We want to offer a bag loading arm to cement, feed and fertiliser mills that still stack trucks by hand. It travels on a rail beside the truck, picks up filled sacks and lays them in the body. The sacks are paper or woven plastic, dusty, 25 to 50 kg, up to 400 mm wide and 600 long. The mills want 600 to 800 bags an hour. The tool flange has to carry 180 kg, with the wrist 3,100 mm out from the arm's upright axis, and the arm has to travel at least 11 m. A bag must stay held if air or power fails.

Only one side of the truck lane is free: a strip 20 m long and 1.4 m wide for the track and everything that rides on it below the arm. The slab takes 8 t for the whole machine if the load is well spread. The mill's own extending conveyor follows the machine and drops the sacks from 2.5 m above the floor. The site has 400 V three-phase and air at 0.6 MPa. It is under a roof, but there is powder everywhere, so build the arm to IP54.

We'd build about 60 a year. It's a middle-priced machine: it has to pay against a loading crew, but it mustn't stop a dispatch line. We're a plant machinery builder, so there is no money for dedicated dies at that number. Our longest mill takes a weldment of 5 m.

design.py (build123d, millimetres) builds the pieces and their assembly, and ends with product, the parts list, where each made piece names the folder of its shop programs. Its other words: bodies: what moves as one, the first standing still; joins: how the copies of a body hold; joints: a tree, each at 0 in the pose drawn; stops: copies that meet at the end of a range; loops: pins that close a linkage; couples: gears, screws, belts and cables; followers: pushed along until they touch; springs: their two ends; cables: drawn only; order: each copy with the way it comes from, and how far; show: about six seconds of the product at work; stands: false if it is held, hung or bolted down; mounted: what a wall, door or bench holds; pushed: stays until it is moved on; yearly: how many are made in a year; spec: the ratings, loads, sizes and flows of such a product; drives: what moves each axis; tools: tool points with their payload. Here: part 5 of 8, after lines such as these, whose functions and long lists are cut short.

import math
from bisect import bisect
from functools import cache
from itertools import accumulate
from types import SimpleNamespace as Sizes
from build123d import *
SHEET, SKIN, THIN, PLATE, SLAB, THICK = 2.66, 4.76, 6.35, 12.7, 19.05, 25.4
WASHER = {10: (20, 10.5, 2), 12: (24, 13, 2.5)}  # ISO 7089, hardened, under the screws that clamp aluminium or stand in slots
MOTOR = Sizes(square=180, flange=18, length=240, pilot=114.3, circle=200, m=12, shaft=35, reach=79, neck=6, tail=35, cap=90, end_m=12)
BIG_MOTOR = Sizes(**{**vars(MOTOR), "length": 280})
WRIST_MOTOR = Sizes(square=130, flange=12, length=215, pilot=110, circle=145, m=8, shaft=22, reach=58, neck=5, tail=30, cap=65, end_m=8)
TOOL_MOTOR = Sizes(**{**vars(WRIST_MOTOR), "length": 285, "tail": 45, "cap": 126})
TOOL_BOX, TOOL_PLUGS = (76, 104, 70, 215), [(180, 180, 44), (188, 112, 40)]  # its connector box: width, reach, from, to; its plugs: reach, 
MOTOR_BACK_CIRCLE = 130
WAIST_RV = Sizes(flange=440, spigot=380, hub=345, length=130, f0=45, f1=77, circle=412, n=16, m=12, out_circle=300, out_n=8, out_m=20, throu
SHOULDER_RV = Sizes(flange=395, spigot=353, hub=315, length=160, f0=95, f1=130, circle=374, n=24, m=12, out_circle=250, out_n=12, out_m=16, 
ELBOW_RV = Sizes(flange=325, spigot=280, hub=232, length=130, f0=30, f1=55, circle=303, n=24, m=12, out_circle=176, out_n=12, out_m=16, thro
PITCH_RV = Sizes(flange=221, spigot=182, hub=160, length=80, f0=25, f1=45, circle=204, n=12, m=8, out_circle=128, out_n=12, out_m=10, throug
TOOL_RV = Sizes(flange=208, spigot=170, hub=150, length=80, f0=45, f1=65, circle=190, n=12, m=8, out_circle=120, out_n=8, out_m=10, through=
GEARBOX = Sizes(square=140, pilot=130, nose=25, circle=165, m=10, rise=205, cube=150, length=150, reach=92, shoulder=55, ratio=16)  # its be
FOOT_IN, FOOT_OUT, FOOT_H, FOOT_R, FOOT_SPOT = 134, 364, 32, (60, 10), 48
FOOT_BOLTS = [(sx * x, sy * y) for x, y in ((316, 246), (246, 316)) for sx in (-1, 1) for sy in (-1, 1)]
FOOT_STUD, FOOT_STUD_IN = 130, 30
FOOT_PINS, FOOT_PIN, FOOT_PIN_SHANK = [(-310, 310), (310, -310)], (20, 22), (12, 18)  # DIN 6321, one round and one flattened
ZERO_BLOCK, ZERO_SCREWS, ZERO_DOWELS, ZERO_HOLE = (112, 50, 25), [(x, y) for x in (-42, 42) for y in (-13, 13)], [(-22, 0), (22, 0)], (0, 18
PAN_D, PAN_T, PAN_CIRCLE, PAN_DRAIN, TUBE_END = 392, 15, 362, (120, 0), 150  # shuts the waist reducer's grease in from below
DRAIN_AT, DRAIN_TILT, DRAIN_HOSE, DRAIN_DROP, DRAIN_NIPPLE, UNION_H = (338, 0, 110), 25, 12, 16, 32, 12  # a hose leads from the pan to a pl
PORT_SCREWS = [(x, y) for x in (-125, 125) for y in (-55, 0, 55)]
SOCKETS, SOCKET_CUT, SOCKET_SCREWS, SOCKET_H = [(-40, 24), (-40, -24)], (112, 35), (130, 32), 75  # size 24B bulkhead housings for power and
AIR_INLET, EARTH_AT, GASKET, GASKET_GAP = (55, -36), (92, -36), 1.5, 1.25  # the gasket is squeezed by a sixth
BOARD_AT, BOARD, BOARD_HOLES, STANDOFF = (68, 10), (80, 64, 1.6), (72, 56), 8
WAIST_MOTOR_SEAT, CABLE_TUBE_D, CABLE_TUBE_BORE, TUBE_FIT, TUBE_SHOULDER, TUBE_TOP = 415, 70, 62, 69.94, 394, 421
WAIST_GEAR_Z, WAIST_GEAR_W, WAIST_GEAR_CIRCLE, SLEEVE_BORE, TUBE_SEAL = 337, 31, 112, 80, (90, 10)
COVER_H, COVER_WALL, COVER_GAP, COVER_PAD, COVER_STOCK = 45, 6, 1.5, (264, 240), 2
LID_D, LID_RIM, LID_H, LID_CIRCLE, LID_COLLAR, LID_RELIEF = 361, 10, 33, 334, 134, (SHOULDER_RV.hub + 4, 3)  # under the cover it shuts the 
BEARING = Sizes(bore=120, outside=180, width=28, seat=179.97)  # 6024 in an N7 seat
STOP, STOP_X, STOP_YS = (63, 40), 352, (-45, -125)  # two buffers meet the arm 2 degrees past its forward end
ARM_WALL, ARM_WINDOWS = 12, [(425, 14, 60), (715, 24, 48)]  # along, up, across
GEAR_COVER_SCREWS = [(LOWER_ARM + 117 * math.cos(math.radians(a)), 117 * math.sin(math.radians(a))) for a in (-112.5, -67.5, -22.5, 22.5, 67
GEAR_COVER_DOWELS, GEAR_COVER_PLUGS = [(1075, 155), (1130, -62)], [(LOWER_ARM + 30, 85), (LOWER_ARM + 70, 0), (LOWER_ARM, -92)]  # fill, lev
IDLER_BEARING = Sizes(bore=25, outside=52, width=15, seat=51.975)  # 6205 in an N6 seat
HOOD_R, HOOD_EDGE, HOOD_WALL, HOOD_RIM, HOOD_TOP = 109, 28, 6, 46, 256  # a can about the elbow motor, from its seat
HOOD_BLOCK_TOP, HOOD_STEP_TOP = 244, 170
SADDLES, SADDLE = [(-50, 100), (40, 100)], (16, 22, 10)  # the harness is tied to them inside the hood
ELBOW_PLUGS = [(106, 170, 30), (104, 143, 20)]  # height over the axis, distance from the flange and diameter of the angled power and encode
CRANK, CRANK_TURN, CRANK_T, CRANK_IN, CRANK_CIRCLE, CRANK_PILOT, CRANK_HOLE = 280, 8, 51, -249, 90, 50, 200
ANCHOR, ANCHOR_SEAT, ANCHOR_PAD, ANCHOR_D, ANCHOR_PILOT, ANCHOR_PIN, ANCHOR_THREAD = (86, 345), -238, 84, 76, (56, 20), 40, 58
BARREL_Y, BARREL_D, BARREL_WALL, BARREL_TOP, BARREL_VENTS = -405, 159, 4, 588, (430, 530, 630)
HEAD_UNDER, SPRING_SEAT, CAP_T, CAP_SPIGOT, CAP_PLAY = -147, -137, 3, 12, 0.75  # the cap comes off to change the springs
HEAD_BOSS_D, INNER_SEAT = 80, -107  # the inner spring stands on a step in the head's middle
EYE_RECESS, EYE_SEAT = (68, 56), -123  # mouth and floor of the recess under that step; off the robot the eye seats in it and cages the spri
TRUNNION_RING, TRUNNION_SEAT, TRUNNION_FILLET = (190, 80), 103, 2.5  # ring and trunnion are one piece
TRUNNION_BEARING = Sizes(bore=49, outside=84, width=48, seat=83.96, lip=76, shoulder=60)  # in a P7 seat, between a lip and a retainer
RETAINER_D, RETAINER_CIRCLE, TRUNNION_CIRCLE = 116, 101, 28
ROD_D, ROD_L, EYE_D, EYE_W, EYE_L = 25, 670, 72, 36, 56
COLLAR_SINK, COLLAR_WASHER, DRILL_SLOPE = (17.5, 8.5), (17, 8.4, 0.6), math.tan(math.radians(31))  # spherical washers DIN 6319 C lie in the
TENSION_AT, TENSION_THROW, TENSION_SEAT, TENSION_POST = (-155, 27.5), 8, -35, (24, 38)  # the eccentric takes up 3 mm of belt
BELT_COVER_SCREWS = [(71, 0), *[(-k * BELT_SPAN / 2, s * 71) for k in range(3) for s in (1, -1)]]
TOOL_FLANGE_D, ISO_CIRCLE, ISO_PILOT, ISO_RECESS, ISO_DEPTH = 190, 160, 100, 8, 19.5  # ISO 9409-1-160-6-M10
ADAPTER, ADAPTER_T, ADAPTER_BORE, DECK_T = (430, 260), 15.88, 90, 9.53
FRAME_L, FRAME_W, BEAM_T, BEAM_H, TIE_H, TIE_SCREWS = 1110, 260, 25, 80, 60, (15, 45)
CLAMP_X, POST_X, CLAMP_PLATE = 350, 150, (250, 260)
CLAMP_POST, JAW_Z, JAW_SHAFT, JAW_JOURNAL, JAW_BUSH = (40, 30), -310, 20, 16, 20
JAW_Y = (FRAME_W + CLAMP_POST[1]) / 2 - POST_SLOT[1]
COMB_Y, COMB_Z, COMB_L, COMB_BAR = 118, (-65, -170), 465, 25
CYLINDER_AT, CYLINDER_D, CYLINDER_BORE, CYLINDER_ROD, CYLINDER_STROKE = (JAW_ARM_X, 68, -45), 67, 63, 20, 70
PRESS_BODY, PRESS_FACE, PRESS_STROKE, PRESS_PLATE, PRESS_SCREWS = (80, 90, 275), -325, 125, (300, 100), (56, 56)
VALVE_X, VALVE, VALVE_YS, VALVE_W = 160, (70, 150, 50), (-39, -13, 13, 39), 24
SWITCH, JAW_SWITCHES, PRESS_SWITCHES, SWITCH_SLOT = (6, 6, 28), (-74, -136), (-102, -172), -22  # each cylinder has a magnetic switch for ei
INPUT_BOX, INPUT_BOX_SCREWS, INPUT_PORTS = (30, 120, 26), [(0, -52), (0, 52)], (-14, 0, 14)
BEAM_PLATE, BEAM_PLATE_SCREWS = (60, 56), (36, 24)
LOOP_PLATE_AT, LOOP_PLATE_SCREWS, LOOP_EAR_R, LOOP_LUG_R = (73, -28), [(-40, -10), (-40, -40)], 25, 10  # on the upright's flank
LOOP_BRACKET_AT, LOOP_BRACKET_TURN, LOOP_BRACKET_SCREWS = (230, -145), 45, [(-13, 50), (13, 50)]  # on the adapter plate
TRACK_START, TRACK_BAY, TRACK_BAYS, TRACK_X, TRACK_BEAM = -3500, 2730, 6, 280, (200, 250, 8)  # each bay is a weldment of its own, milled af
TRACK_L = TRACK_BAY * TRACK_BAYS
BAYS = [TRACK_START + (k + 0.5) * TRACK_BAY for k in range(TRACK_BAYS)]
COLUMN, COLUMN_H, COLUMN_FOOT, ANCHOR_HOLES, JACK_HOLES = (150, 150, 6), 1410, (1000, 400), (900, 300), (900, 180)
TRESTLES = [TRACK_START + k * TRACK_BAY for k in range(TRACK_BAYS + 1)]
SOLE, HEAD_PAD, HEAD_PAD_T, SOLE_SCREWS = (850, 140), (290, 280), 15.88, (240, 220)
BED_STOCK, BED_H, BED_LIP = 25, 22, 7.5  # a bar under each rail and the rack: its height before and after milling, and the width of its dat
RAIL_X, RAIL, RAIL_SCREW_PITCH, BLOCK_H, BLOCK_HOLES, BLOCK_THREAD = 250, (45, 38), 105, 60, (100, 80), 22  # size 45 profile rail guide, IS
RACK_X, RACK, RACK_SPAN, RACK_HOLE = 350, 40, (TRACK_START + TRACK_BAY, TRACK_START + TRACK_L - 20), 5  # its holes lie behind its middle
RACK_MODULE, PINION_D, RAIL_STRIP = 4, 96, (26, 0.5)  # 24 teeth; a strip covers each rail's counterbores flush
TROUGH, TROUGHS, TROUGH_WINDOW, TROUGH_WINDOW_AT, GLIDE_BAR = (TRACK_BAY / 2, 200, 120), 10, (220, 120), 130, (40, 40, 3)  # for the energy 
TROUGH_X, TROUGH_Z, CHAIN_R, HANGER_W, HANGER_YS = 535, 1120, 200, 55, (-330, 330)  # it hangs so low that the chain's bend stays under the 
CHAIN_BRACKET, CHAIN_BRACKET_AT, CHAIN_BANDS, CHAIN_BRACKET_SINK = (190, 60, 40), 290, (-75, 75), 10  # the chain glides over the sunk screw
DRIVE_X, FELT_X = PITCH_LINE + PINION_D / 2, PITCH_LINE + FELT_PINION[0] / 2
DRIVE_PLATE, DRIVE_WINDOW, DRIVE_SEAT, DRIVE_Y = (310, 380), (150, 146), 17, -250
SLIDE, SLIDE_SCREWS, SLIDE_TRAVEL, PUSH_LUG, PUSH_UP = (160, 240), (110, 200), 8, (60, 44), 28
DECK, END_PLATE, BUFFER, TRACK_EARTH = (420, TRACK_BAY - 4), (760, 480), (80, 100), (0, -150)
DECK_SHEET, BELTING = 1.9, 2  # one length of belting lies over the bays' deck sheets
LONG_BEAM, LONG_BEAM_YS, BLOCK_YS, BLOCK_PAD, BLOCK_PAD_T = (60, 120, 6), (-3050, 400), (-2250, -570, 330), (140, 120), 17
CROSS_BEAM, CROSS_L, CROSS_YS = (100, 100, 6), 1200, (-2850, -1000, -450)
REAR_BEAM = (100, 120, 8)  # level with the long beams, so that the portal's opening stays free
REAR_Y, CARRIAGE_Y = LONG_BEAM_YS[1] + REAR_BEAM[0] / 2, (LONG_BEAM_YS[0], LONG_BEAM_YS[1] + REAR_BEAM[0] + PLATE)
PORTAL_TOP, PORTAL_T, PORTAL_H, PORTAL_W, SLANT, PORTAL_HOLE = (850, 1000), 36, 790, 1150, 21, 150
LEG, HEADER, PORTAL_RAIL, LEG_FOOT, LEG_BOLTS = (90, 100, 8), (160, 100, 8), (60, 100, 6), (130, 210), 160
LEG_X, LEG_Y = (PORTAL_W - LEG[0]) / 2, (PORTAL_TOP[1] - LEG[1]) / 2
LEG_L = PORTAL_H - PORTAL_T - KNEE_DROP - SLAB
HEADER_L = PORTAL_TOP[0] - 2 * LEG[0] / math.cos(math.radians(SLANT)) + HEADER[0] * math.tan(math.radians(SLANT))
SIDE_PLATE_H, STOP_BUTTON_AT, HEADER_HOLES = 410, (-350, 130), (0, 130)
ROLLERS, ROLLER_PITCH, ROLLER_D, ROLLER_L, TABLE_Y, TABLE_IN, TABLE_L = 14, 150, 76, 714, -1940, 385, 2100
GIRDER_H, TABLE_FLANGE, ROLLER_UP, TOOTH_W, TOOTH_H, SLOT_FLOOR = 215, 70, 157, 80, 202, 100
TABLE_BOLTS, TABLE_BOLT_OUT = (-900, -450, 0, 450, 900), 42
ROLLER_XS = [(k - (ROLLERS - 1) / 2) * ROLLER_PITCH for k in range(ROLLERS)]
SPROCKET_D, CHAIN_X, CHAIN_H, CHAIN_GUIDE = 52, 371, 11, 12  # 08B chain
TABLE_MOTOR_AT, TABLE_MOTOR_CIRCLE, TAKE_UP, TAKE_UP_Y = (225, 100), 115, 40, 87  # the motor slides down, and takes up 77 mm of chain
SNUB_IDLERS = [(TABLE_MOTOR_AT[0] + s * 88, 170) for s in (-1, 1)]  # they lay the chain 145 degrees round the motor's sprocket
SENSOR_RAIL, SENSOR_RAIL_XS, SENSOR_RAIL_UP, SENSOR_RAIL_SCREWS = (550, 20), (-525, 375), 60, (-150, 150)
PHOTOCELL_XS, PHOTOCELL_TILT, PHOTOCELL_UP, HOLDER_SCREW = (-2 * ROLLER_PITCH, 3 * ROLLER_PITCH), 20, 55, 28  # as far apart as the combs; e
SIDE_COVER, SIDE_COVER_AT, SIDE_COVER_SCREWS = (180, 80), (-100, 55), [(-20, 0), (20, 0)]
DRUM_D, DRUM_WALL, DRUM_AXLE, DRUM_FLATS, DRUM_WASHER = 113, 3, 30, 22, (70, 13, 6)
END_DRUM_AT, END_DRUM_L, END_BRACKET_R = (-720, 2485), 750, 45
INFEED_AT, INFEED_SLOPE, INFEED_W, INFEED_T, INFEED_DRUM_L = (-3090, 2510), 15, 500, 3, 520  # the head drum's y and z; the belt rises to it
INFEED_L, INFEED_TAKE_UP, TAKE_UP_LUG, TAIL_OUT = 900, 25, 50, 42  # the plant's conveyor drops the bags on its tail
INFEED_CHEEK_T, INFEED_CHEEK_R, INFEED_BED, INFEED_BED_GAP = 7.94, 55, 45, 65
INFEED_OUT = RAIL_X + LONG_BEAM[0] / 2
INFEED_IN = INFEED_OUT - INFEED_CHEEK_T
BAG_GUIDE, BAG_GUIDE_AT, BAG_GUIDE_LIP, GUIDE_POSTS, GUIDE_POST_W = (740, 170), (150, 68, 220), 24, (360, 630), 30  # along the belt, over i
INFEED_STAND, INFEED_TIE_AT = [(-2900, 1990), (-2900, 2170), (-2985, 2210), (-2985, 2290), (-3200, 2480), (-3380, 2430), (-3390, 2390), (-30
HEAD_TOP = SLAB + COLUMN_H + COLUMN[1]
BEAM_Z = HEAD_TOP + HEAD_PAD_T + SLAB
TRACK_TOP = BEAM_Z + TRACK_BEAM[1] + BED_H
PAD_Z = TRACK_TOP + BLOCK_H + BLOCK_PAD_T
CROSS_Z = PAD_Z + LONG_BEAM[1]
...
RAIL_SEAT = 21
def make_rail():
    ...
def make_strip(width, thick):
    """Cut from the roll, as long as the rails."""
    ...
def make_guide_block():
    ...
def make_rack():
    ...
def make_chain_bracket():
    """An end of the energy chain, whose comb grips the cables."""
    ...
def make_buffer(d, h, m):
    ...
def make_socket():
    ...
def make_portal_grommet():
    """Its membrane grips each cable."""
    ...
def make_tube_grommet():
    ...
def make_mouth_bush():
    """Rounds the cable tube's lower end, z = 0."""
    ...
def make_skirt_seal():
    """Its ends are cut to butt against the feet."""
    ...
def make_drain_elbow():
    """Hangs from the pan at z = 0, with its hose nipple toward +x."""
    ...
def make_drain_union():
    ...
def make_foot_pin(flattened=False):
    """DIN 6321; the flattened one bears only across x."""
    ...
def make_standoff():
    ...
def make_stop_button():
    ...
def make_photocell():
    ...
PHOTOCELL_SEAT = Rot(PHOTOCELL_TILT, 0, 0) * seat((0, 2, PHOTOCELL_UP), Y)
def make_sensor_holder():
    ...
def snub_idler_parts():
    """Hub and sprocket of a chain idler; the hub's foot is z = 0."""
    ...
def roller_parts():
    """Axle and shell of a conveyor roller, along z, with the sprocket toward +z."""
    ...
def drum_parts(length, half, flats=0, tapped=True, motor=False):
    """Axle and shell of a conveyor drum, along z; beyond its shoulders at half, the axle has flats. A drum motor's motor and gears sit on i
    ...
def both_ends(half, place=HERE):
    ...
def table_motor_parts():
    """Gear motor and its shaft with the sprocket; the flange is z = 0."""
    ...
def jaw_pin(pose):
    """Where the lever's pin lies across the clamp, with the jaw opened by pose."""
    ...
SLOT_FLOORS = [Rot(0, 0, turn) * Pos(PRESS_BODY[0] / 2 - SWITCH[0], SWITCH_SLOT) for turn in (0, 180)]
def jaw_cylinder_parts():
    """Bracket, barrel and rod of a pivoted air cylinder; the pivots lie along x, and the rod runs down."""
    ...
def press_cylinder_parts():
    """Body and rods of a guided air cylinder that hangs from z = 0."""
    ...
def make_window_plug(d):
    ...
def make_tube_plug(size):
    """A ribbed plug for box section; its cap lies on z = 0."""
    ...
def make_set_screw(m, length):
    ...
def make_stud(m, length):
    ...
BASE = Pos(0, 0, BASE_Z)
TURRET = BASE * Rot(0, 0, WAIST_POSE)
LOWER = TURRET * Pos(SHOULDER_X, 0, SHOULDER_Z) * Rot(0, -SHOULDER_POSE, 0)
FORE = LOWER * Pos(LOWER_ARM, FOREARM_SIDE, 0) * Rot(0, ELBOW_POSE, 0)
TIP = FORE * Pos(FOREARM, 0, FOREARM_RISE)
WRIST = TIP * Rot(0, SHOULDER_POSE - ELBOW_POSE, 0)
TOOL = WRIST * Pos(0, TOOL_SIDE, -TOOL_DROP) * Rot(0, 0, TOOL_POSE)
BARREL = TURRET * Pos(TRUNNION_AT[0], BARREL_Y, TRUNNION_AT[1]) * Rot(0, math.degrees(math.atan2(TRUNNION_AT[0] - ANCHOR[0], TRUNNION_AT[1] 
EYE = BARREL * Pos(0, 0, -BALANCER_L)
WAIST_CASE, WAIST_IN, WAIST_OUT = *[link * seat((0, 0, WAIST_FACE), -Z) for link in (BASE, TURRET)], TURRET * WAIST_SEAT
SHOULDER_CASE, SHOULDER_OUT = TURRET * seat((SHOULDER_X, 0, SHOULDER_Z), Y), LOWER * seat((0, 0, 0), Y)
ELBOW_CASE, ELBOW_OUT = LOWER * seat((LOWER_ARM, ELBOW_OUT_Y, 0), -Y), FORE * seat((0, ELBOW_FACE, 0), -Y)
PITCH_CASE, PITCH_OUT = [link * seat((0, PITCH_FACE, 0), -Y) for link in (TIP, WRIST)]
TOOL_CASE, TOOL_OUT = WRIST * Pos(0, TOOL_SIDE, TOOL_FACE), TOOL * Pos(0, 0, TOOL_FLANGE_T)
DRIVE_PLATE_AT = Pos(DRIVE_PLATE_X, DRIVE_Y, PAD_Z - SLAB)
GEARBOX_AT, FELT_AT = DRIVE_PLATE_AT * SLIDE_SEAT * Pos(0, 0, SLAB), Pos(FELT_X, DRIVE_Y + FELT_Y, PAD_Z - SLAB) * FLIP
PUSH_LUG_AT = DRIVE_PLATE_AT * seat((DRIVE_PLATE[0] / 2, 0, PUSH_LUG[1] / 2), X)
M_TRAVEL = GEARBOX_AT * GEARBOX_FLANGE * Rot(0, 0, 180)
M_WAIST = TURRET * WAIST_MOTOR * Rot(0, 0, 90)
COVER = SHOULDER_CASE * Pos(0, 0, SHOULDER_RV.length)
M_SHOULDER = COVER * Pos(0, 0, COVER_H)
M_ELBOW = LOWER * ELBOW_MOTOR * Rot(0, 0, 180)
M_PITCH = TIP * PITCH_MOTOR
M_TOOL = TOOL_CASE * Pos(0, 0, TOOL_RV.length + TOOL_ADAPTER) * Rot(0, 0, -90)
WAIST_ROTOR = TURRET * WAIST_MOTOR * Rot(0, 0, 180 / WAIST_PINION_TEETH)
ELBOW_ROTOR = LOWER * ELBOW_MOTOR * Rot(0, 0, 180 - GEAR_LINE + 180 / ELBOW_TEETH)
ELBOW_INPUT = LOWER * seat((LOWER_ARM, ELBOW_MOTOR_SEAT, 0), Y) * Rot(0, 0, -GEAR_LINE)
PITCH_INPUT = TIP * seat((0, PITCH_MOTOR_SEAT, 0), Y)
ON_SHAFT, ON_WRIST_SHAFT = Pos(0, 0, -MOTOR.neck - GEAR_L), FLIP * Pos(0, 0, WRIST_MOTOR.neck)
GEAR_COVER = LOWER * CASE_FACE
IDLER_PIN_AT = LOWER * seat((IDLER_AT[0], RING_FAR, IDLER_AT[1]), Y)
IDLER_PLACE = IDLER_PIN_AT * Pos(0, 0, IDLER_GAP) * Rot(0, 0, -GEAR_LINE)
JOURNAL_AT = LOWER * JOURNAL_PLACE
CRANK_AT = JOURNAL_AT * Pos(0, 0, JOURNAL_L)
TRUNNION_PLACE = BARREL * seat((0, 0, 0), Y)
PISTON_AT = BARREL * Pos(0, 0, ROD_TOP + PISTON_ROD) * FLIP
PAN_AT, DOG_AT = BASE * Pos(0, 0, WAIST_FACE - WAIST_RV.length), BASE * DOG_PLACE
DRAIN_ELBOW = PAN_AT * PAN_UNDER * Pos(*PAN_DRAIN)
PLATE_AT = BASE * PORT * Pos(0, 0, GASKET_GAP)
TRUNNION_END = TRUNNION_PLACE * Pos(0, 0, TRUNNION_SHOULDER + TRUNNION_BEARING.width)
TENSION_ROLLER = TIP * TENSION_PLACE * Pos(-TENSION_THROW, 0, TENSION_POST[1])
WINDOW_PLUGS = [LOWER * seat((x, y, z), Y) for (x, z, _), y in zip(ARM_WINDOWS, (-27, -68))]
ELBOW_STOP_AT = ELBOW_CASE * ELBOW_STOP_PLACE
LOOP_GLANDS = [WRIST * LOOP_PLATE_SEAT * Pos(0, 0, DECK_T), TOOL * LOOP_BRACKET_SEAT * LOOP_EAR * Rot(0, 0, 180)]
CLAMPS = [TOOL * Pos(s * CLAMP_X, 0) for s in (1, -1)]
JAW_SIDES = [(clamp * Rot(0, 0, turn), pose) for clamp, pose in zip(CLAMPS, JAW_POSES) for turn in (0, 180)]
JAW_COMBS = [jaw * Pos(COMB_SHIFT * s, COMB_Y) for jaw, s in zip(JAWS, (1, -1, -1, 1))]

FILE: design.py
JAW_REACH = [jaw_pin(pose) - Vector(CYLINDER_AT) for _, pose in JAW_SIDES]
BARRELS = [side * Pos(*CYLINDER_AT) * Rot(math.degrees(math.atan2(v.Y, -v.Z)), 0, 0) for (side, _), v in zip(JAW_SIDES, JAW_REACH)]
RODS = [barrel * Pos(0, 0, -v.length) for barrel, v in zip(BARRELS, JAW_REACH)]
CLAMP_POSTS = [side * Pos(s * POST_X, JAW_Y, FRAME_TOP) for side, _ in JAW_SIDES for s in (1, -1)]
VALVE_AT, INPUT_BOXES = TOOL * Pos(VALVE_X, 0), [clamp * Pos(0, 0, FRAME_TOP + DECK_T) for clamp in CLAMPS]
PRESS_SWITCH_PLACES = [clamp * floor * Pos(0, 0, FRAME_TOP + z) for clamp in CLAMPS for floor, z in zip(SLOT_FLOORS, PRESS_SWITCHES)]
BEAM_PLATE_AT = TOOL * Pos(0, (FRAME_W - BEAM_T) / 2, FRAME_TOP) * BEAM_FACE

ALONG_Y, UPRIGHT = Rot(0, 0, 90), Rot(0, -90, 0)
SIDES = [Rot(0, 0, turn) for turn in (0, 180)]
LEGS = [side * Pos(LEG_X, y, PORTAL_Z) for side in SIDES for y in (-LEG_Y, LEG_Y)]
INWARD = Plane((0, 0, 0), x_dir=Z, z_dir=-Y).location  # x up a leg, y toward the portal's middle
KNEE = Pos(0, 0, SLAB) * INWARD * Pos(LEG_L, 0) * Rot(0, 0, SLANT)
PORTAL_SIDES = [side * Pos(LEG_X, 0, PORTAL_Z) * KNEE * Plane((SIDE_PLATE_H / 2, -LEG[0] / 2, 0), x_dir=-Z, z_dir=-Y).location for side in SIDES]
BLOCKS = [Pos(s * RAIL_X, y, TRACK_TOP) for s in (1, -1) for y in BLOCK_YS]
BEAM_CAPS = [seat((s * RAIL_X, y, BUFFER_Z), way) for y, way in zip(CARRIAGE_Y, (Y, -Y)) for s in (1, -1)]  # the buffers strike these
REAR_BEAM_ENDS = [seat((s * CROSS_L / 2, REAR_Y, BUFFER_Z), X * s) for s in (1, -1)]
HEAD_BEAM_ENDS = [seat((s * HEAD_BEAM_L / 2, y, HEAD_TOP - COLUMN[1] / 2), X * s) for s in (1, -1) for y in TRESTLES]
GLIDE_BAR_ENDS = [seat((TROUGH_X + x, TROUGH_START + y, TROUGH_Z + SHEET + GLIDE_BAR[1] / 2), way) for y, way in ((2, -Y), (TROUGHS // 2 * TROUGH[0] - 2, Y)) for x in CHAIN_BANDS]
CROSS_BEAM_ENDS = [seat((s * CROSS_L / 2, y, CROSS_Z + CROSS_BEAM[1] / 2), X * s) for s in (1, -1) for y in CROSS_YS]
COMB_ENDS = [comb * seat((s * COMB_L / 2, 0, z), X * s) for comb in JAW_COMBS for s in (1, -1) for z in COMB_Z]
SOLES = [Pos(0, y, BEAM_Z - SLAB) * side * Pos(0, (SOLE[1] - TRACK_BAY) / 2) for y in BAYS for side in SIDES]
TROUGH_PLACES = [Pos(TROUGH_X, TROUGH_START + k * TROUGH[0], TROUGH_Z) for k in range(TROUGHS)]
FIXED_END, MOVING_END = TROUGH_PLACES[TROUGHS // 2] * Pos(0, CHAIN_BRACKET_AT, SHEET), Pos(TROUGH_X, REAR_Y, TOW_Z) * FLIP
HEADERS = [Pos(0, 0, BASE_Z - PORTAL_T - HEADER[0] / 2) * seat((-HEADER_L / 2, y, 0), -Y) for y in (-LEG_Y, LEG_Y)]
TRACK_ENDS = [seat((0, y, BEAM_Z + END_PLATE[1] / 2), -Y) for y in (TRACK_START, TRACK_START + TRACK_L + SLAB)]
GIRDERS = [Pos(0, TABLE_Y, TABLE_Z) * side * Plane((TABLE_IN, 0, 0), x_dir=Y, z_dir=X).location for side in SIDES]
COMBS = [g * Pos(0, GIRDER_H) for g in GIRDERS]
ROLLER_PLACES = [COMBS[0] * Pos(x, ROLLER_UP, -TABLE_IN) for x in ROLLER_XS]
GUIDE_AT = COMBS[0] * seat((0, ROLLER_UP + CAP_DROP - SHEET, CHAIN_X - TABLE_IN), Y)
SIDE_COVER_PLACE = COMBS[1] * Pos(*SIDE_COVER_AT, SKIN)
SENSOR_RAILS = [COMBS[1] * Pos(x, SENSOR_RAIL_UP, SKIN) for x in SENSOR_RAIL_XS]
SENSOR_HOLDERS = [COMBS[1] * seat((x, SENSOR_RAIL_UP + SENSOR_RAIL[1] / 2, SKIN + SENSOR_RAIL[1] / 2), Y) for x in PHOTOCELL_XS]
PHOTOCELLS, SNUBS = [holder * PHOTOCELL_SEAT for holder in SENSOR_HOLDERS], [GIRDERS[0] * Pos(*at) * FLIP for at in SNUB_IDLERS]
M_TABLE = GIRDERS[0] * Pos(*TABLE_MOTOR_AT, SKIN)
END_DRUM, INFEED = seat((0, *END_DRUM_AT), X), Plane((0, *INFEED_AT), x_dir=-Y, z_dir=-X).location * Rot(0, 0, -INFEED_SLOPE)
TAIL_DRUM, HEAD_FLATS = INFEED * Pos(INFEED_L, 0) * Rot(0, 0, 90), INFEED_CHEEK_T - 0.5
DRUM_ENDS = both_ends(INFEED_OUT, INFEED) + both_ends(TABLE_IN + INFEED_CHEEK_T, END_DRUM)
TAKE_UP_LUGS = [INFEED * Pos(INFEED_L - TAKE_UP_LUG, 0) * side * seat((0, 0, PUSH_LUG[1] / 2), -X) * Rot(0, 0, 180) for side in both_ends(INFEED_OUT)]
BAG_GUIDES = [INFEED * Plane((BAG_GUIDE_AT[0] + BAG_GUIDE[0] / 2, BAG_GUIDE_AT[1] + BAG_GUIDE[1], s * BAG_GUIDE_AT[2]), x_dir=X * -s, z_dir=Z * s).location for s in (1, -1)]
CHAIN = [*[(x, GIRDER_H + ROLLER_UP, SPROCKET_D / 2) for x in (ROLLER_XS[-1], ROLLER_XS[0])], (*SNUB_IDLERS[0], -SPROCKET_D / 2 - CHAIN_H), (*TABLE_MOTOR_AT, SPROCKET_D / 2), (*SNUB_IDLERS[1], -SPROCKET_D / 2 - CHAIN_H)]


def case_screws(r, case, back=False):
    return ring(case * (Pos(0, 0, r.f1) if back else Pos(0, 0, r.f0) * FLIP), r.n, r.circle)


def output_screws(r, output):
    return ring(output * Pos(0, 0, r.length - r.out_m - 1), r.out_n, r.out_circle)


def motor_screws(m, place):
    return ring(place * Pos(0, 0, m.flange), 4, m.circle)


COVER_PINS, COLLAR_PINS = spots(GEAR_COVER * Pos(0, 0, -13), GEAR_COVER_DOWELS), collar_dowels(FORE * COLLAR * Pos(0, 0, -10.5))
DIAMOND_PINS = [COVER_PINS[1] * Location(Plane((0, 0, 0), Vector(GEAR_COVER_DOWELS[0]) - Vector(GEAR_COVER_DOWELS[1]), Z)), COLLAR_PINS[1]]
DOWELS = [COVER_PINS[0], TOOL * Pos(ISO_CIRCLE / 2, 0, -12), *[p for face in (JOURNAL_AT, CRANK_AT) for p in crank_dowels(face * Pos(0, 0, -12))],
          COLLAR_PINS[0], *spots(BASE * ZERO_SEAT * Pos(0, 0, -10), ZERO_DOWELS)]

SHAFT_ENDS = [p * ON_SHAFT * FLIP for p in (WAIST_ROTOR, ELBOW_ROTOR, ELBOW_INPUT)] + [GEARBOX_AT * FLIP * Pos(0, 0, GEARBOX.reach)]
PULLEY_ENDS = [p * ON_WRIST_SHAFT * Pos(0, 0, PULLEY_L) for p in (M_PITCH, PITCH_INPUT)]

FULLY_THREADED = ("Push screw", "Take-up screw")
# Every socket or hexagon screw: thread, length and the places of its heads. The socket screws are grade 12.9; all threads get locking compound, and those into a grease or oil room sealing compound.
SCREWS = {
    "Sole screw": (16, 35, [sole * hole * Pos(0, 0, -SLAB - HEAD_PAD_T) * FLIP for sole in SOLES for hole in SOLE_HOLES]),
    "Chain bracket screw": (8, 40, [end * Pos(x, 0, CHAIN_BRACKET[2] - CHAIN_BRACKET_SINK) for end in (FIXED_END, MOVING_END) for x in CHAIN_BANDS]),
    "Header screw": (12, 16, [HEADERS[0] * HEADER_FRONT[0] * Pos(0, 0, 3)]),
    "Rail screw": (12, 40, [Pos(s * RAIL_X, y, TRACK_TOP + RAIL_SEAT) for s in (1, -1) for y in RAIL_SCREW_YS]),
    "Rack screw": (12, 40, [Pos(RACK_X - RACK_HOLE, y, TRACK_TOP + RAIL_SEAT) for y in RACK_SCREW_YS]),
    "Block screw": (12, 35, [p for b in BLOCKS for p in spots(b * Pos(0, 0, BLOCK_H + BLOCK_PAD_T), corners(*BLOCK_HOLES))]),
    "Gearbox screw": (10, 35, ring(GEARBOX_AT * FLIP * Pos(0, 0, SLAB), 4, GEARBOX.circle)),
    "Slide screw": (12, 35, spots(GEARBOX_AT * Pos(0, 0, WASHER[12][2]), corners(*SLIDE_SCREWS))),
    "Push screw": (10, 60, [seat((DRIVE_X + SLIDE[0] / 2 + 60, DRIVE_Y, PAD_Z - SLAB + PUSH_UP), X)]),
    "Leg screw": (16, 45, [p for leg in LEGS for p in spots(leg * Pos(0, 0, SLAB), LEG_SCREWS)]),
    "Table screw": (10, 25, [c * seat((x, SKIN, TABLE_BOLT_OUT), Y) for c in COMBS for x in TABLE_BOLTS]),
    "Axle screw": (8, 20, [c * Pos(x, ROLLER_UP, SKIN + t) for c, t in zip(COMBS, (SHEET, 0)) for x in ROLLER_XS]),
    "Sensor rail screw": (6, 20, [rail * Pos(x, 0, -SKIN) * FLIP for rail in SENSOR_RAILS for x in SENSOR_RAIL_SCREWS]),
    "Sensor holder screw": (6, 16, [holder * Pos(HOLDER_SCREW, 0, 4) for holder in SENSOR_HOLDERS]),
    "Side cover screw": (5, 8, spots(SIDE_COVER_PLACE * Pos(0, 0, SHEET), SIDE_COVER_SCREWS)),
    "Snub screw": (10, 20, [snub * FLIP * Pos(0, 0, SKIN) for snub in SNUBS]),
    "Guide screw": (4, 12, [GUIDE_AT * Pos(x, 0, SHEET) for x in ROLLER_XS]),
    "Table motor screw": (8, 16, ring(M_TABLE * FLIP * Pos(0, 0, SKIN), 4, TABLE_MOTOR_CIRCLE)),
    "Drum screw": (12, 30, [end * Pos(0, 0, t) for end, t in zip(DRUM_ENDS, (DRUM_WASHER[2], DRUM_WASHER[2], 0, 0))]),
    "Take-up screw": (10, 90, [lug * PUSH_HOLE * Pos(0, 0, 90 - SLAB - TAKE_UP_LUG + DRUM_AXLE / 2) for lug in TAKE_UP_LUGS]),
    "Zero block screw": (10, 25, spots(BASE * ZERO_SEAT * ZERO_FACE * Pos(0, 0, -10.5), ZERO_SCREWS)),
    "Dog screw": (10, 60, [BASE * p for p in DOG_SCREWS]),
    "Waist stop screw": (20, 35, [TURRET * STRIKER]),
    "Pan screw": (8, 30, ring(PAN_AT * PAN_UNDER, 8, PAN_CIRCLE)),
    "Connector plate screw": (6, 16, spots(PLATE_AT * Pos(0, 0, SKIN), PORT_SCREWS)),
    "Socket screw": (4, 10, [p for at in spots(PLATE_AT * Pos(0, 0, SKIN + 5), SOCKETS) for p in spots(at, corners(*SOCKET_SCREWS))]),
    "Board screw": (3, 6, spots(PLATE_AT * Pos(*BOARD_AT) * FLIP * Pos(0, 0, STANDOFF + BOARD[2]), corners(*BOARD_HOLES))),
    "Waist case screw": (12, 55, case_screws(WAIST_RV, WAIST_CASE)),
    "Waist output screw": (20, 150, output_screws(WAIST_RV, WAIST_OUT)),
    "Waist gear screw": (8, 40, ring(TURRET * Pos(0, 0, WAIST_GEAR_Z + WAIST_GEAR_W), 6, WAIST_GEAR_CIRCLE)),
    "Motor screw": (12, 35, [p for place in (M_TRAVEL, M_WAIST, M_ELBOW) for p in motor_screws(MOTOR, place)]),
    "Shaft end screw": (12, 25, [p * Pos(0, 0, 5) for p in SHAFT_ENDS]),
    "Shoulder case screw": (12, 60, case_screws(SHOULDER_RV, SHOULDER_CASE, True)),
    "Shoulder output screw": (16, 170, output_screws(SHOULDER_RV, SHOULDER_OUT)),
    "Shoulder input screw": (12, 35, [M_SHOULDER * FLIP * Pos(0, 0, BIG_MOTOR.reach + 1 + INPUT_WEB)]),
    "Shoulder lid screw": (8, 25, ring(COVER * Pos(0, 0, LID_RIM), 8, LID_CIRCLE)),
    "Shoulder motor screw": (12, 55, motor_screws(BIG_MOTOR, M_SHOULDER)),
    "Name plate screw": (4, 10, spots(TURRET * NAME_PLACE * Pos(0, 0, SHEET), NAME_SCREWS)),
    "Crank screw": (16, 160, ring(CRANK_AT * Pos(0, 0, CRANK_T), 8, CRANK_CIRCLE)),
    "Trunnion screw": (8, 25, ring(TRUNNION_END * Pos(0, 0, THIN), 3, TRUNNION_CIRCLE)),
    "Retainer screw": (6, 16, ring(CRANK_AT * CRANK_EYE * Pos(0, 0, SKIN), 6, RETAINER_CIRCLE)),
    "Anchor screw": (20, 260, [TURRET * ANCHOR_PLACE * Pos(0, 0, ANCHOR_L + 6)]),
    "Piston screw": (16, 35, [PISTON_AT * Pos(0, 0, PISTON_SINK) * FLIP]),
    "Barrel cap screw": (5, 12, [BARREL * Pos(0, 0, BARREL_TOP) * p for p in CAP_SCREWS]),
    "Elbow stop screw": (12, 100, [ELBOW_STOP_AT * p for p in ELBOW_STOP_SCREWS]),
    "Elbow case screw": (12, 45, [ELBOW_CASE * GUARD_PLACE * p for p in ELBOW_CASE_SCREWS]),
    "Elbow output screw": (16, 140, output_screws(ELBOW_RV, ELBOW_OUT)),
    "Idler pin screw": (10, 25, [IDLER_PIN_AT * FLIP * Pos(0, 0, PLATE + IDLER_WASHER[2])]),
    "Gear cover screw": (8, 25, spots(GEAR_COVER * Pos(0, 0, PLATE), GEAR_COVER_SCREWS)),
    "Hood screw": (6, 55, ring(M_ELBOW * Pos(0, 0, HOOD_TOP - 6), 4, MOTOR_BACK_CIRCLE)),
    "Saddle screw": (6, 12, spots(M_ELBOW * Pos(0, 0, HOOD_BLOCK_TOP), SADDLES)),
    "Collar screw": (8, 30, [TIP * p * Pos(0, 0, COLLAR_WASHER[0] / 2 * DRILL_SLOPE + COLLAR_WASHER[2]) for p in ROOT_CONES]),
    "Wrist case screw": (8, 35, case_screws(PITCH_RV, PITCH_CASE) + case_screws(TOOL_RV, TOOL_CASE)),
    "Wrist motor screw": (8, 25, motor_screws(WRIST_MOTOR, M_PITCH) + motor_screws(WRIST_MOTOR, M_TOOL)),
    "Pulley screw": (8, 25, [p * Pos(0, 0, 5) for p in PULLEY_ENDS]),
    "Tension screw": (8, 90, [TENSION_ROLLER * Pos(TENSION_THROW, 0, TENSION_HUB)]),
    "Belt cover screw": (6, 16, spots(TIP * BELT_FACE * Pos(0, 0, SKIN), BELT_COVER_SCREWS)),
    "Pitch output screw": (10, 40, [WRIST * p * Pos(0, 0, WASHER[10][2]) for p in UPRIGHT_SCREWS]),
    "Tool input screw": (8, 30, [M_TOOL * FLIP * Pos(0, 0, WRIST_MOTOR.reach + 1 + INPUT_WEB)]),
    "Tool flange screw": (10, 25, ring(TOOL * FLIP * Pos(0, 0, -11), TOOL_RV.out_n, TOOL_RV.out_circle)),
    "Gripper screw": (10, 30, ring(TOOL * FLIP * Pos(0, 0, ADAPTER_T), 6, ISO_CIRCLE)),
    "Adapter screw": (8, 35, spots(TOOL, ADAPTER_SCREWS)),
    "End tie screw": (8, 45, [TOOL * seat((x, s * FRAME_W / 2, FRAME_TOP - z), Y * s) for s in (1, -1) for x in END_TIE_XS for z in TIE_SCREWS]),
    "Post screw": (8, 75, [p * seat((0, CLAMP_POST[1] / 2, -z), Y) for p in CLAMP_POSTS for z in TIE_SCREWS]),
    "Clamp plate screw": (8, 25, [p for c in CLAMPS for p in spots(c * Pos(0, 0, FRAME_TOP + DECK_T), CLAMP_PLATE_SCREWS)]),
    "Press cylinder screw": (8, 25, [p for c in CLAMPS for p in spots(c * Pos(0, 0, FRAME_TOP + DECK_T), corners(*PRESS_SCREWS))]),
    "Bracket screw": (8, 20, [p for c in CLAMPS for p in spots(c * Pos(0, 0, FRAME_TOP + DECK_T), BRACKET_SCREWS)]),
    "Valve screw": (6, 30, spots(TOOL * Pos(0, 0, 16), VALVE_SCREWS)),
    "Loop screw": (6, 20, spots(LOOP_GLANDS[0], LOOP_PLATE_SCREWS) + spots(TOOL * LOOP_BRACKET_SEAT * Pos(0, 0, THIN), LOOP_BRACKET_SCREWS)),
    "Input box screw": (4, 30, [p for box in INPUT_BOXES for p in spots(box * Pos(0, 0, INPUT_BOX[2] - 4), INPUT_BOX_SCREWS)]),
    "Beam plate screw": (6, 16, spots(BEAM_PLATE_AT * Pos(0, 0, SHEET), corners(*BEAM_PLATE_SCREWS))),
}


def screws(name):
    m, length, places = SCREWS[name]
    return [p * (make_hexagon_screw if name in FULLY_THREADED else make_screw)(m, length) for p in places]


def copies(part, places):
    return [p * part for p in places]


if __name__ == "__main__":
    motor, elbow_motor, big_motor, wrist_motor = motor_parts(MOTOR), motor_parts(MOTOR, ELBOW_PLUGS), motor_parts(BIG_MOTOR), motor_parts(WRIST_MOTOR)
    waist_rv, shoulder_rv, elbow_rv = reducer_parts(WAIST_RV), reducer_parts(SHOULDER_RV), reducer_parts(ELBOW_RV)
    pitch_rv, tool_rv = reducer_parts(PITCH_RV), reducer_parts(TOOL_RV, WRIST_MOTOR)
    gearbox, cylinder = gearbox_parts(), jaw_cylinder_parts()
    (axle, roller), (table_motor, table_shaft), (press_body, press_rods) = roller_parts(), table_motor_parts(), press_cylinder_parts()
    (journal_inner, journal_outer), (idler_inner, idler_outer) = bearing_rings(BEARING), bearing_rings(IDLER_BEARING)
    (trunnion_inner, trunnion_outer), (tension_hub, tension_wheel) = bearing_rings(TRUNNION_BEARING, TRUNNION_FILLET), tension_roller_parts()
    (snub_hub, snub_sprocket), (felt_axle, felt_pinion) = snub_idler_parts(), felt_pinion_parts()
    (head_axle, head_drum), (tail_axle, tail_drum) = drum_parts(INFEED_DRUM_L, INFEED_IN, HEAD_FLATS, motor=True), drum_parts(INFEED_DRUM_L, INFEED_IN - 0.2, INFEED_CHEEK_T + TAIL_OUT, False)
    end_axle, end_drum = drum_parts(END_DRUM_L, TABLE_IN)
    motors, tool_motor = [M_TRAVEL, M_WAIST], motor_parts(TOOL_MOTOR, TOOL_PLUGS, TOOL_BOX)
    idler_bearings = [IDLER_PLACE * Pos(0, 0, z) for z, _ in IDLER_SEATS]
    journal_bearing = TURRET * FAR_SEAT * FLIP

    assembly = Compound(children=[
        *copies(make_column_foot(), [Pos(0, y) for y in TRESTLES]),  # Column foot
        *copies(make_column(), [Pos(s * TRACK_X, y, SLAB) * UPRIGHT for y in TRESTLES for s in (1, -1)]),  # Column
        *copies(make_column_tie(), [Pos(-TIE_L / 2, y, COLUMN_H / 2) for y in TRESTLES]),  # Column tie
        *copies(make_head_beam(), [Pos(-HEAD_BEAM_L / 2, y, HEAD_TOP - COLUMN[1] / 2) for y in TRESTLES]),  # Head beam
        *copies(make_head_pad(), [Pos(s * TRACK_X, y, HEAD_TOP) for y in TRESTLES for s in (1, -1)]),  # Head pad
        *copies(make_sole_plate(), SOLES),  # Sole plate
        *copies(make_track_beam(), [Pos(0, y, BEAM_Z + TRACK_BEAM[1] / 2) * side * Pos(TRACK_X, -TRACK_BAY / 2) * ALONG_Y for y in BAYS for side in SIDES]),  # Track beam
        *copies(make_rail_bed(), [Pos(0, y, TRACK_TOP) * side * Pos(RAIL_X, 0) * ALONG_Y for y in BAYS for side in SIDES]),  # Rail bed

        *copies(make_rack_bed(), [Pos(RACK_X, y, TRACK_TOP) * ALONG_Y for y in BAYS[1:]]),  # Rack bed
        *copies(make_deck_sheet(), [Pos(0, y, TRACK_TOP - BED_H) for y in BAYS]),  # Deck sheet
        Pos(0, 0, TRACK_TOP - BED_H + DECK_SHEET) * make_strip(DECK[0], BELTING),  # Deck belting-1
        *copies(make_trough_hanger(), [seat((0, p.position.Y + (TROUGH[0] + SKIN) / 2 + y, TROUGH_Z), -Y) for p in TROUGH_PLACES for y in HANGER_YS]),  # Trough hanger
        *copies(make_chain_trough(), [p * Pos(TROUGH[1] / 2, TROUGH[0] / 2) * ALONG_Y for p in TROUGH_PLACES]),  # Chain trough
        *copies(make_glide_bar(), [p * Pos(x, 2, SHEET + GLIDE_BAR[1] / 2) * ALONG_Y for p in TROUGH_PLACES[: TROUGHS // 2] for x in CHAIN_BANDS]),  # Glide bar
        *copies(make_tube_plug(GLIDE_BAR), GLIDE_BAR_ENDS),  # Glide bar plug
        *copies(make_chain_bracket(), [FIXED_END, MOVING_END]),  # Chain bracket
        *copies(make_nut(8, 13, 6.8), [FIXED_END * Pos(x, 0, -SHEET - 6.8) for x in CHAIN_BANDS]),  # Chain bracket nut
        *copies(make_end_plate(), TRACK_ENDS),  # End plate
        *copies(make_buffer(*BUFFER, 16), [seat((s * RAIL_X, y, BUFFER_Z), way) for y, way in ((TRACK_START, Y), (TRACK_START + TRACK_L, -Y)) for s in (1, -1)]),  # Track buffer
        *copies(make_rail(), [Pos(s * RAIL_X, 0, TRACK_TOP) for s in (1, -1)]),  # Guide rail
        *copies(make_strip(*RAIL_STRIP), [Pos(s * RAIL_X, 0, TRACK_TOP + RAIL[1] - RAIL_STRIP[1]) for s in (1, -1)]),  # Rail strip
        *copies(make_guide_block(), BLOCKS),  # Guide block
        Pos(RACK_X, 0, TRACK_TOP) * make_rack(),  # Rack-1
        GEARBOX_AT * Pos(0, 0, -GEARBOX.reach) * make_rack_pinion(),  # Rack pinion-1
        GEARBOX_AT * gearbox.case,  # Gearbox case-1
        GEARBOX_AT * gearbox.output,  # Gearbox output-1
        M_TRAVEL * gearbox.hub,  # Gearbox input-1
        *copies(make_long_beam(), [Pos(s * RAIL_X, LONG_BEAM_YS[0], BUFFER_Z) * ALONG_Y for s in (1, -1)]),  # Long beam
        *copies(make_cross_beam(), [Pos(-CROSS_L / 2, y, CROSS_Z + CROSS_BEAM[1] / 2) for y in CROSS_YS]),  # Cross beam
        Pos(-CROSS_L / 2, REAR_Y, BUFFER_Z) * make_rear_beam(),  # Rear beam-1
        *copies(make_tube_plug(REAR_BEAM), REAR_BEAM_ENDS),  # Rear beam plug
        *copies(make_rear_post(), [Pos(s * LEG_X, REAR_Y, CROSS_Z) * INWARD for s in (1, -1)]),  # Rear post
        Pos(TROUGH_X, REAR_Y, TOW_Z + PLATE) * UPRIGHT * make_tow_arm(),  # Tow arm-1
        Pos(TROUGH_X, REAR_Y, TOW_Z) * make_tow_plate(),  # Tow plate-1
        *copies(make_beam_cap(), BEAM_CAPS),  # Beam cap
        *copies(make_tube_plug(COLUMN), HEAD_BEAM_ENDS),  # Head beam plug
        *copies(make_tube_plug(CROSS_BEAM), CROSS_BEAM_ENDS),  # Cross beam plug
        *copies(make_block_pad(), [b * Pos(0, 0, BLOCK_H + BLOCK_PAD_T) * FLIP for b in BLOCKS]),  # Block pad
        DRIVE_PLATE_AT * make_drive_plate(),  # Drive plate-1
        *copies(make_push_lug(), [PUSH_LUG_AT, *TAKE_UP_LUGS]),  # Push lug
        *copies(make_nut(10, 16, 8.4), [lug * PUSH_HOLE for lug in (PUSH_LUG_AT, *TAKE_UP_LUGS)]),  # Push nut
        DRIVE_PLATE_AT * SLIDE_SEAT * make_gearbox_slide(),  # Gearbox slide-1
        *copies(make_ring(*WASHER[12]), spots(GEARBOX_AT, corners(*SLIDE_SCREWS))),  # Slide washer
        FELT_AT * felt_axle,  # Felt pinion axle-1
        FELT_AT * felt_pinion,  # Felt pinion-1
        DRIVE_PLATE_AT * FELT_HOLE * make_lubricator(),  # Lubricator-1
        *copies(make_leg_seat(), [leg * Pos(0, 0, -THICK) for leg in LEGS]),  # Leg seat
        *copies(make_leg_foot(), LEGS),  # Leg foot
        *copies(make_portal_leg(), [leg * Pos(0, 0, SLAB) * INWARD for leg in LEGS]),  # Portal leg
        *copies(make_portal_slant(), [leg * KNEE for leg in LEGS]),  # Portal slant
        *copies(make_portal_header(), HEADERS),  # Portal header
        HEADERS[0] * HEADER_FRONT[0] * make_ring(37, 13, 3),  # Header washer-1
        *copies(make_portal_rail(), [side * Pos(LEG[1] / 2 - LEG_Y, 70 - SIDE_PLATE_H / 2, -30) * Rot(90, 0, 0) for side in PORTAL_SIDES]),  # Portal rail
        *copies(make_portal_side(), PORTAL_SIDES),  # Portal side
        BASE * Pos(0, 0, -PORTAL_T) * make_portal_top(),  # Portal top-1
        BASE * make_portal_grommet(),  # Portal grommet-1
        *copies(make_stop_button(), [side * Pos(*STOP_BUTTON_AT, SKIN) for side in PORTAL_SIDES]),  # Stop button
        *copies(make_nut(22, 28, 5), [side * Pos(*STOP_BUTTON_AT, -5) for side in PORTAL_SIDES]),  # Stop button nut
        *copies(make_table_girder(), GIRDERS),  # Table girder
        *copies(make_roller_side(), COMBS),  # Roller side
        SIDE_COVER_PLACE * make_side_cover(),  # Side cover-1
        *copies(make_nut(10, 16, 8.4), [c * seat((x, -SKIN, TABLE_BOLT_OUT), -Y) for c in COMBS for x in TABLE_BOLTS]),  # Table nut
        *copies(axle, ROLLER_PLACES),  # Roller axle
        *copies(roller, ROLLER_PLACES),  # Roller
        *copies(make_chain_cap(), [COMBS[0] * Pos(x, ROLLER_UP + CAP_DROP, SKIN + SHEET) * FLIP for x in ROLLER_XS]),  # Chain cap
        GIRDERS[0] * Pos(0, 0, CHAIN_X - TABLE_IN - 5) * make_band(CHAIN, CHAIN_H, 10),  # Roller chain-1
        GUIDE_AT * make_chain_guide(),  # Chain guide-1
        M_TABLE * table_motor,  # Table motor-1
        M_TABLE * table_shaft,  # Table motor shaft-1
        *copies(snub_hub, SNUBS),  # Snub hub
        *copies(snub_sprocket, SNUBS),  # Snub sprocket
        *copies(make_sensor_rail(), SENSOR_RAILS),  # Sensor rail
        *copies(make_sensor_holder(), SENSOR_HOLDERS),  # Sensor holder
        *copies(make_photocell(), PHOTOCELLS),  # Photocell
        *copies(make_nut(18, 24, 4), [p * Pos(0, 0, -8) for p in PHOTOCELLS]),  # Photocell nut
        *copies(make_drum_bracket(), [END_DRUM * Pos(0, 0, z) for z in (TABLE_IN, -TABLE_IN - INFEED_CHEEK_T)]),  # Drum bracket
        END_DRUM * end_axle,  # End drum axle-1
        END_DRUM * end_drum,  # End drum-1
        *copies(make_infeed_stand(), [seat((x, *INFEED_AT), X) for x in (-INFEED_OUT - INFEED_CHEEK_T, INFEED_OUT)]),  # Infeed stand
        Pos(-TABLE_IN, *INFEED_TIE_AT) * make_infeed_tie(),  # Infeed tie-1
        *copies(make_infeed_cheek(), [INFEED * Pos(0, 0, z) for z in (INFEED_IN, -INFEED_OUT)]),  # Infeed cheek
        INFEED * seat((INFEED_L / 2, DRUM_D / 2, -INFEED_IN), -Y) * make_infeed_bed(),  # Infeed bed-1
        *copies(make_guide_post(), [INFEED * Plane((x + s * THIN / 2, 0, s * INFEED_OUT), x_dir=Z * s, z_dir=X * -s).location for s in (1, -1) for x in GUIDE_POSTS]),  # Guide post
        *copies(make_bag_guide(), BAG_GUIDES),  # Bag guide
        INFEED * head_axle,  # Drum motor axle-1
        INFEED * head_drum,  # Drum motor shell-1
        TAIL_DRUM * tail_axle,  # Tail drum axle-1
        TAIL_DRUM * tail_drum,  # Tail drum-1
        *copies(make_ring(*DRUM_WASHER), DRUM_ENDS[:2]),  # Drum washer
        INFEED * Pos(0, 0, -INFEED_W / 2) * make_band([(0, 0, DRUM_D / 2), (INFEED_L, 0, DRUM_D / 2)], INFEED_T, INFEED_W),  # Infeed belt-1
        BASE * make_base(),  # Base-1
        *copies(make_skirt_seal(), [BASE * Rot(0, 0, 90 * k) for k in range(4)]),  # Skirt seal
        BASE * Pos(*FOOT_PINS[0]) * make_foot_pin(),  # Round pin-1
        BASE * Pos(*FOOT_PINS[1]) * Rot(0, 0, -45) * make_foot_pin(flattened=True),  # Flattened pin-1
        *copies(make_stud(20, FOOT_STUD), spots(BASE * Pos(0, 0, FOOT_STUD - FOOT_STUD_IN), FOOT_BOLTS)),  # Base stud
        *copies(make_ring(37, 21, 3), spots(BASE * Pos(0, 0, FOOT_H), FOOT_BOLTS)),  # Base washer
        *copies(make_nut(20, 30, 18), spots(BASE * Pos(0, 0, FOOT_H + 3), FOOT_BOLTS)),  # Base nut
        PLATE_AT * make_connector_plate(),  # Connector plate-1
        BASE * PORT * make_connector_gasket(),  # Connector gasket-1
        PLATE_AT * Pos(*SOCKETS[0], SKIN) * make_socket(),  # Socket-1
        PLATE_AT * Pos(*SOCKETS[1], SKIN) * make_socket(),  # Signal socket-1
        *copies(make_plug(8, 16, 13, 24), [PLATE_AT * Pos(*EARTH_AT, SKIN), *[end * Pos(*TRACK_EARTH, SLAB) for end in TRACK_ENDS]]),  # Earth stud
        PLATE_AT * Pos(*EARTH_AT, -0.8) * make_ring(15, 8.4, 0.8),  # Earth washer-1
        PLATE_AT * Pos(*EARTH_AT, -7.6) * make_nut(8, 13, 6.8),  # Earth nut-1
        PLATE_AT * Pos(*AIR_INLET, SKIN) * make_plug(16, 14, 19, 30),  # Air coupling-1
        PLATE_AT * Pos(*AIR_INLET, -5) * make_nut(16, 19, 5),  # Air coupling nut-1
        BASE * ZERO_SEAT * make_zero_block(),  # Zero block-1
        DOG_AT * make_stop_dog(),  # Stop dog-1
        DOG_AT * make_dog_rod(),  # Dog rod-1
        *copies(make_crush_tube(), [DOG_AT * seat((s * LUG_FACE, 0, 0), X * -s) for s in (1, -1)]),  # Crush tube
        PAN_AT * make_waist_pan(),  # Waist pan-1
        DRAIN_ELBOW * make_drain_elbow(),  # Drain elbow-1
        BASE * DRAIN_PLACE * make_drain_union(),  # Drain union-1
        BASE * DRAIN_PLACE * Pos(0, 0, UNION_H) * make_set_screw(10, 10),  # Drain plug-1
        *copies(make_set_screw(10, 10), [BASE * p * Pos(0, 0, -1) for p in NECK_PLUG_PLACES]),  # Neck plug
        *copies(make_standoff(), spots(PLATE_AT * Pos(*BOARD_AT) * FLIP, corners(*BOARD_HOLES))),  # Board standoff
        PLATE_AT * Pos(*BOARD_AT) * FLIP * Pos(0, 0, STANDOFF) * make_battery_board(),  # Battery board-1
        WAIST_CASE * waist_rv.case,  # Waist reducer case-1
        WAIST_OUT * waist_rv.output,  # Waist reducer output-1
        *copies(waist_rv.bearing, [WAIST_CASE * Pos(0, 0, z) for z in bearing_places(WAIST_RV)]),  # Waist main bearing
        WAIST_CASE * Pos(0, 0, 10) * waist_rv.seal,  # Waist lip seal-1
        WAIST_IN * make_waist_sleeve(),  # Waist reducer input-1
        TURRET * Pos(0, 0, WAIST_GEAR_Z) * make_waist_gear(),  # Waist gear-1
        *copies(make_ring(TUBE_SEAL[0], CABLE_TUBE_D, TUBE_SEAL[1]), [TURRET * Pos(0, 0, WAIST_GEAR_Z + WAIST_GEAR_W - TUBE_SEAL[1]), PAN_AT * Pos(0, 0, -PAN_T)]),  # Tube seal
        WAIST_ROTOR * ON_SHAFT * make_waist_pinion(),  # Waist pinion-1
        TURRET * make_turret(),  # Turret-1
        TURRET * make_cable_tube(),  # Cable tube-1
        TURRET * Pos(0, 0, TUBE_TOP) * make_tube_grommet(),  # Tube grommet-1
        TURRET * Pos(0, 0, TUBE_END) * make_mouth_bush(),  # Mouth bush-1
        *copies(make_set_screw(10, 10), [TURRET * p * Pos(0, 0, -3) for p in FILL_PLACES]),  # Fill plug
        TURRET * NAME_PLACE * make_name_plate(),  # Name plate-1
        *copies(motor.case, motors),  # Motor case
        *copies(motor.rotor, [M_TRAVEL, WAIST_ROTOR]),  # Motor rotor
        *copies(motor.brake, motors),  # Motor brake
        *copies(motor.encoder, motors),  # Motor encoder
        *copies(make_ring(48, 13, 5), SHAFT_ENDS),  # Shaft end washer
        SHOULDER_CASE * shoulder_rv.case,  # Shoulder reducer case-1
        SHOULDER_OUT * shoulder_rv.output,  # Shoulder reducer output-1
        *copies(shoulder_rv.bearing, [SHOULDER_CASE * Pos(0, 0, z) for z in bearing_places(SHOULDER_RV)]),  # Shoulder main bearing
        SHOULDER_CASE * Pos(0, 0, 10) * shoulder_rv.seal,  # Shoulder lip seal-1
        SHOULDER_CASE * make_input_gear(SHOULDER_RV, BIG_MOTOR, SHOULDER_RV.length + COVER_H - MOTOR.neck),  # Shoulder reducer input-1
        COVER * make_shoulder_lid(),  # Shoulder lid-1
        TURRET * make_shoulder_cover(),  # Shoulder cover-1
        M_SHOULDER * big_motor.case,  # Shoulder motor case-1
        M_SHOULDER * big_motor.rotor,  # Shoulder motor rotor-1
        M_SHOULDER * big_motor.brake,  # Shoulder motor brake-1
        M_SHOULDER * big_motor.encoder,  # Shoulder motor encoder-1
        LOWER * make_lower_arm(),  # Lower arm-1
        WINDOW_PLUGS[0] * make_window_plug(ARM_WINDOWS[0][2]),  # Large window plug-1
        WINDOW_PLUGS[1] * make_window_plug(ARM_WINDOWS[1][2]),  # Small window plug-1
        *copies(make_buffer(*STOP, 10), [TURRET * p for p in STOP_PLACES]),  # Shoulder stop
        JOURNAL_AT * make_journal(),  # Journal-1

        journal_bearing * journal_inner,  # Journal bearing inner-1
        journal_bearing * journal_outer,  # Journal bearing outer-1
        CRANK_AT * make_crank(),  # Crank-1
        TRUNNION_END * FLIP * trunnion_inner,  # Trunnion bearing inner-1
        TRUNNION_END * FLIP * trunnion_outer,  # Trunnion bearing outer-1
        TRUNNION_END * make_trunnion_plate(),  # Trunnion plate-1
        CRANK_AT * CRANK_EYE * make_bearing_retainer(),  # Bearing retainer-1
        TRUNNION_PLACE * make_trunnion_ring(),  # Trunnion ring-1
        BARREL * make_barrel_head(),  # Barrel head-1
        BARREL * Pos(0, 0, EYE_SEAT) * make_ring(32, ROD_D + 0.06, 40),  # Rod bush-1
        BARREL * Pos(0, 0, BARREL_FOOT) * make_barrel(),  # Barrel-1
        BARREL * Pos(0, 0, BARREL_TOP) * make_barrel_cap(),  # Barrel cap-1
        BARREL * Pos(0, 0, BARREL_TOP + CAP_T) * make_plug(16, 12, 72, 36),  # Barrel breather-1
        BARREL * Pos(0, 0, SPRING_SEAT) * make_sleeve(0),  # Outer sleeve-1
        BARREL * Pos(0, 0, PISTON_FACE) * FLIP * make_sleeve(1),  # Middle sleeve-1
        BARREL * Pos(0, 0, INNER_SEAT) * make_sleeve(2),  # Inner sleeve-1
        BARREL * Pos(0, 0, SPRING_ENDS[0][0]) * make_spring(0),  # Outer spring-1
        BARREL * Pos(0, 0, SPRING_ENDS[1][0]) * make_spring(1),  # Middle spring-1
        BARREL * Pos(0, 0, SPRING_ENDS[2][0]) * make_spring(2),  # Inner spring-1
        PISTON_AT * make_piston(),  # Piston-1
        EYE * Pos(0, 0, EYE_L) * make_balancer_rod(),  # Balancer rod-1
        EYE * Pos(0, 0, EYE_L + 30) * make_stud(16, 50),  # Rod stud-1
        EYE * seat((0, EYE_W / 2, 0), -Y) * make_rod_eye(),  # Rod eye-1
        EYE * seat((0, EYE_W / 2, 0), -Y) * make_ring(ANCHOR_PIN + 6, ANCHOR_PIN, EYE_W),  # Eye bush-1
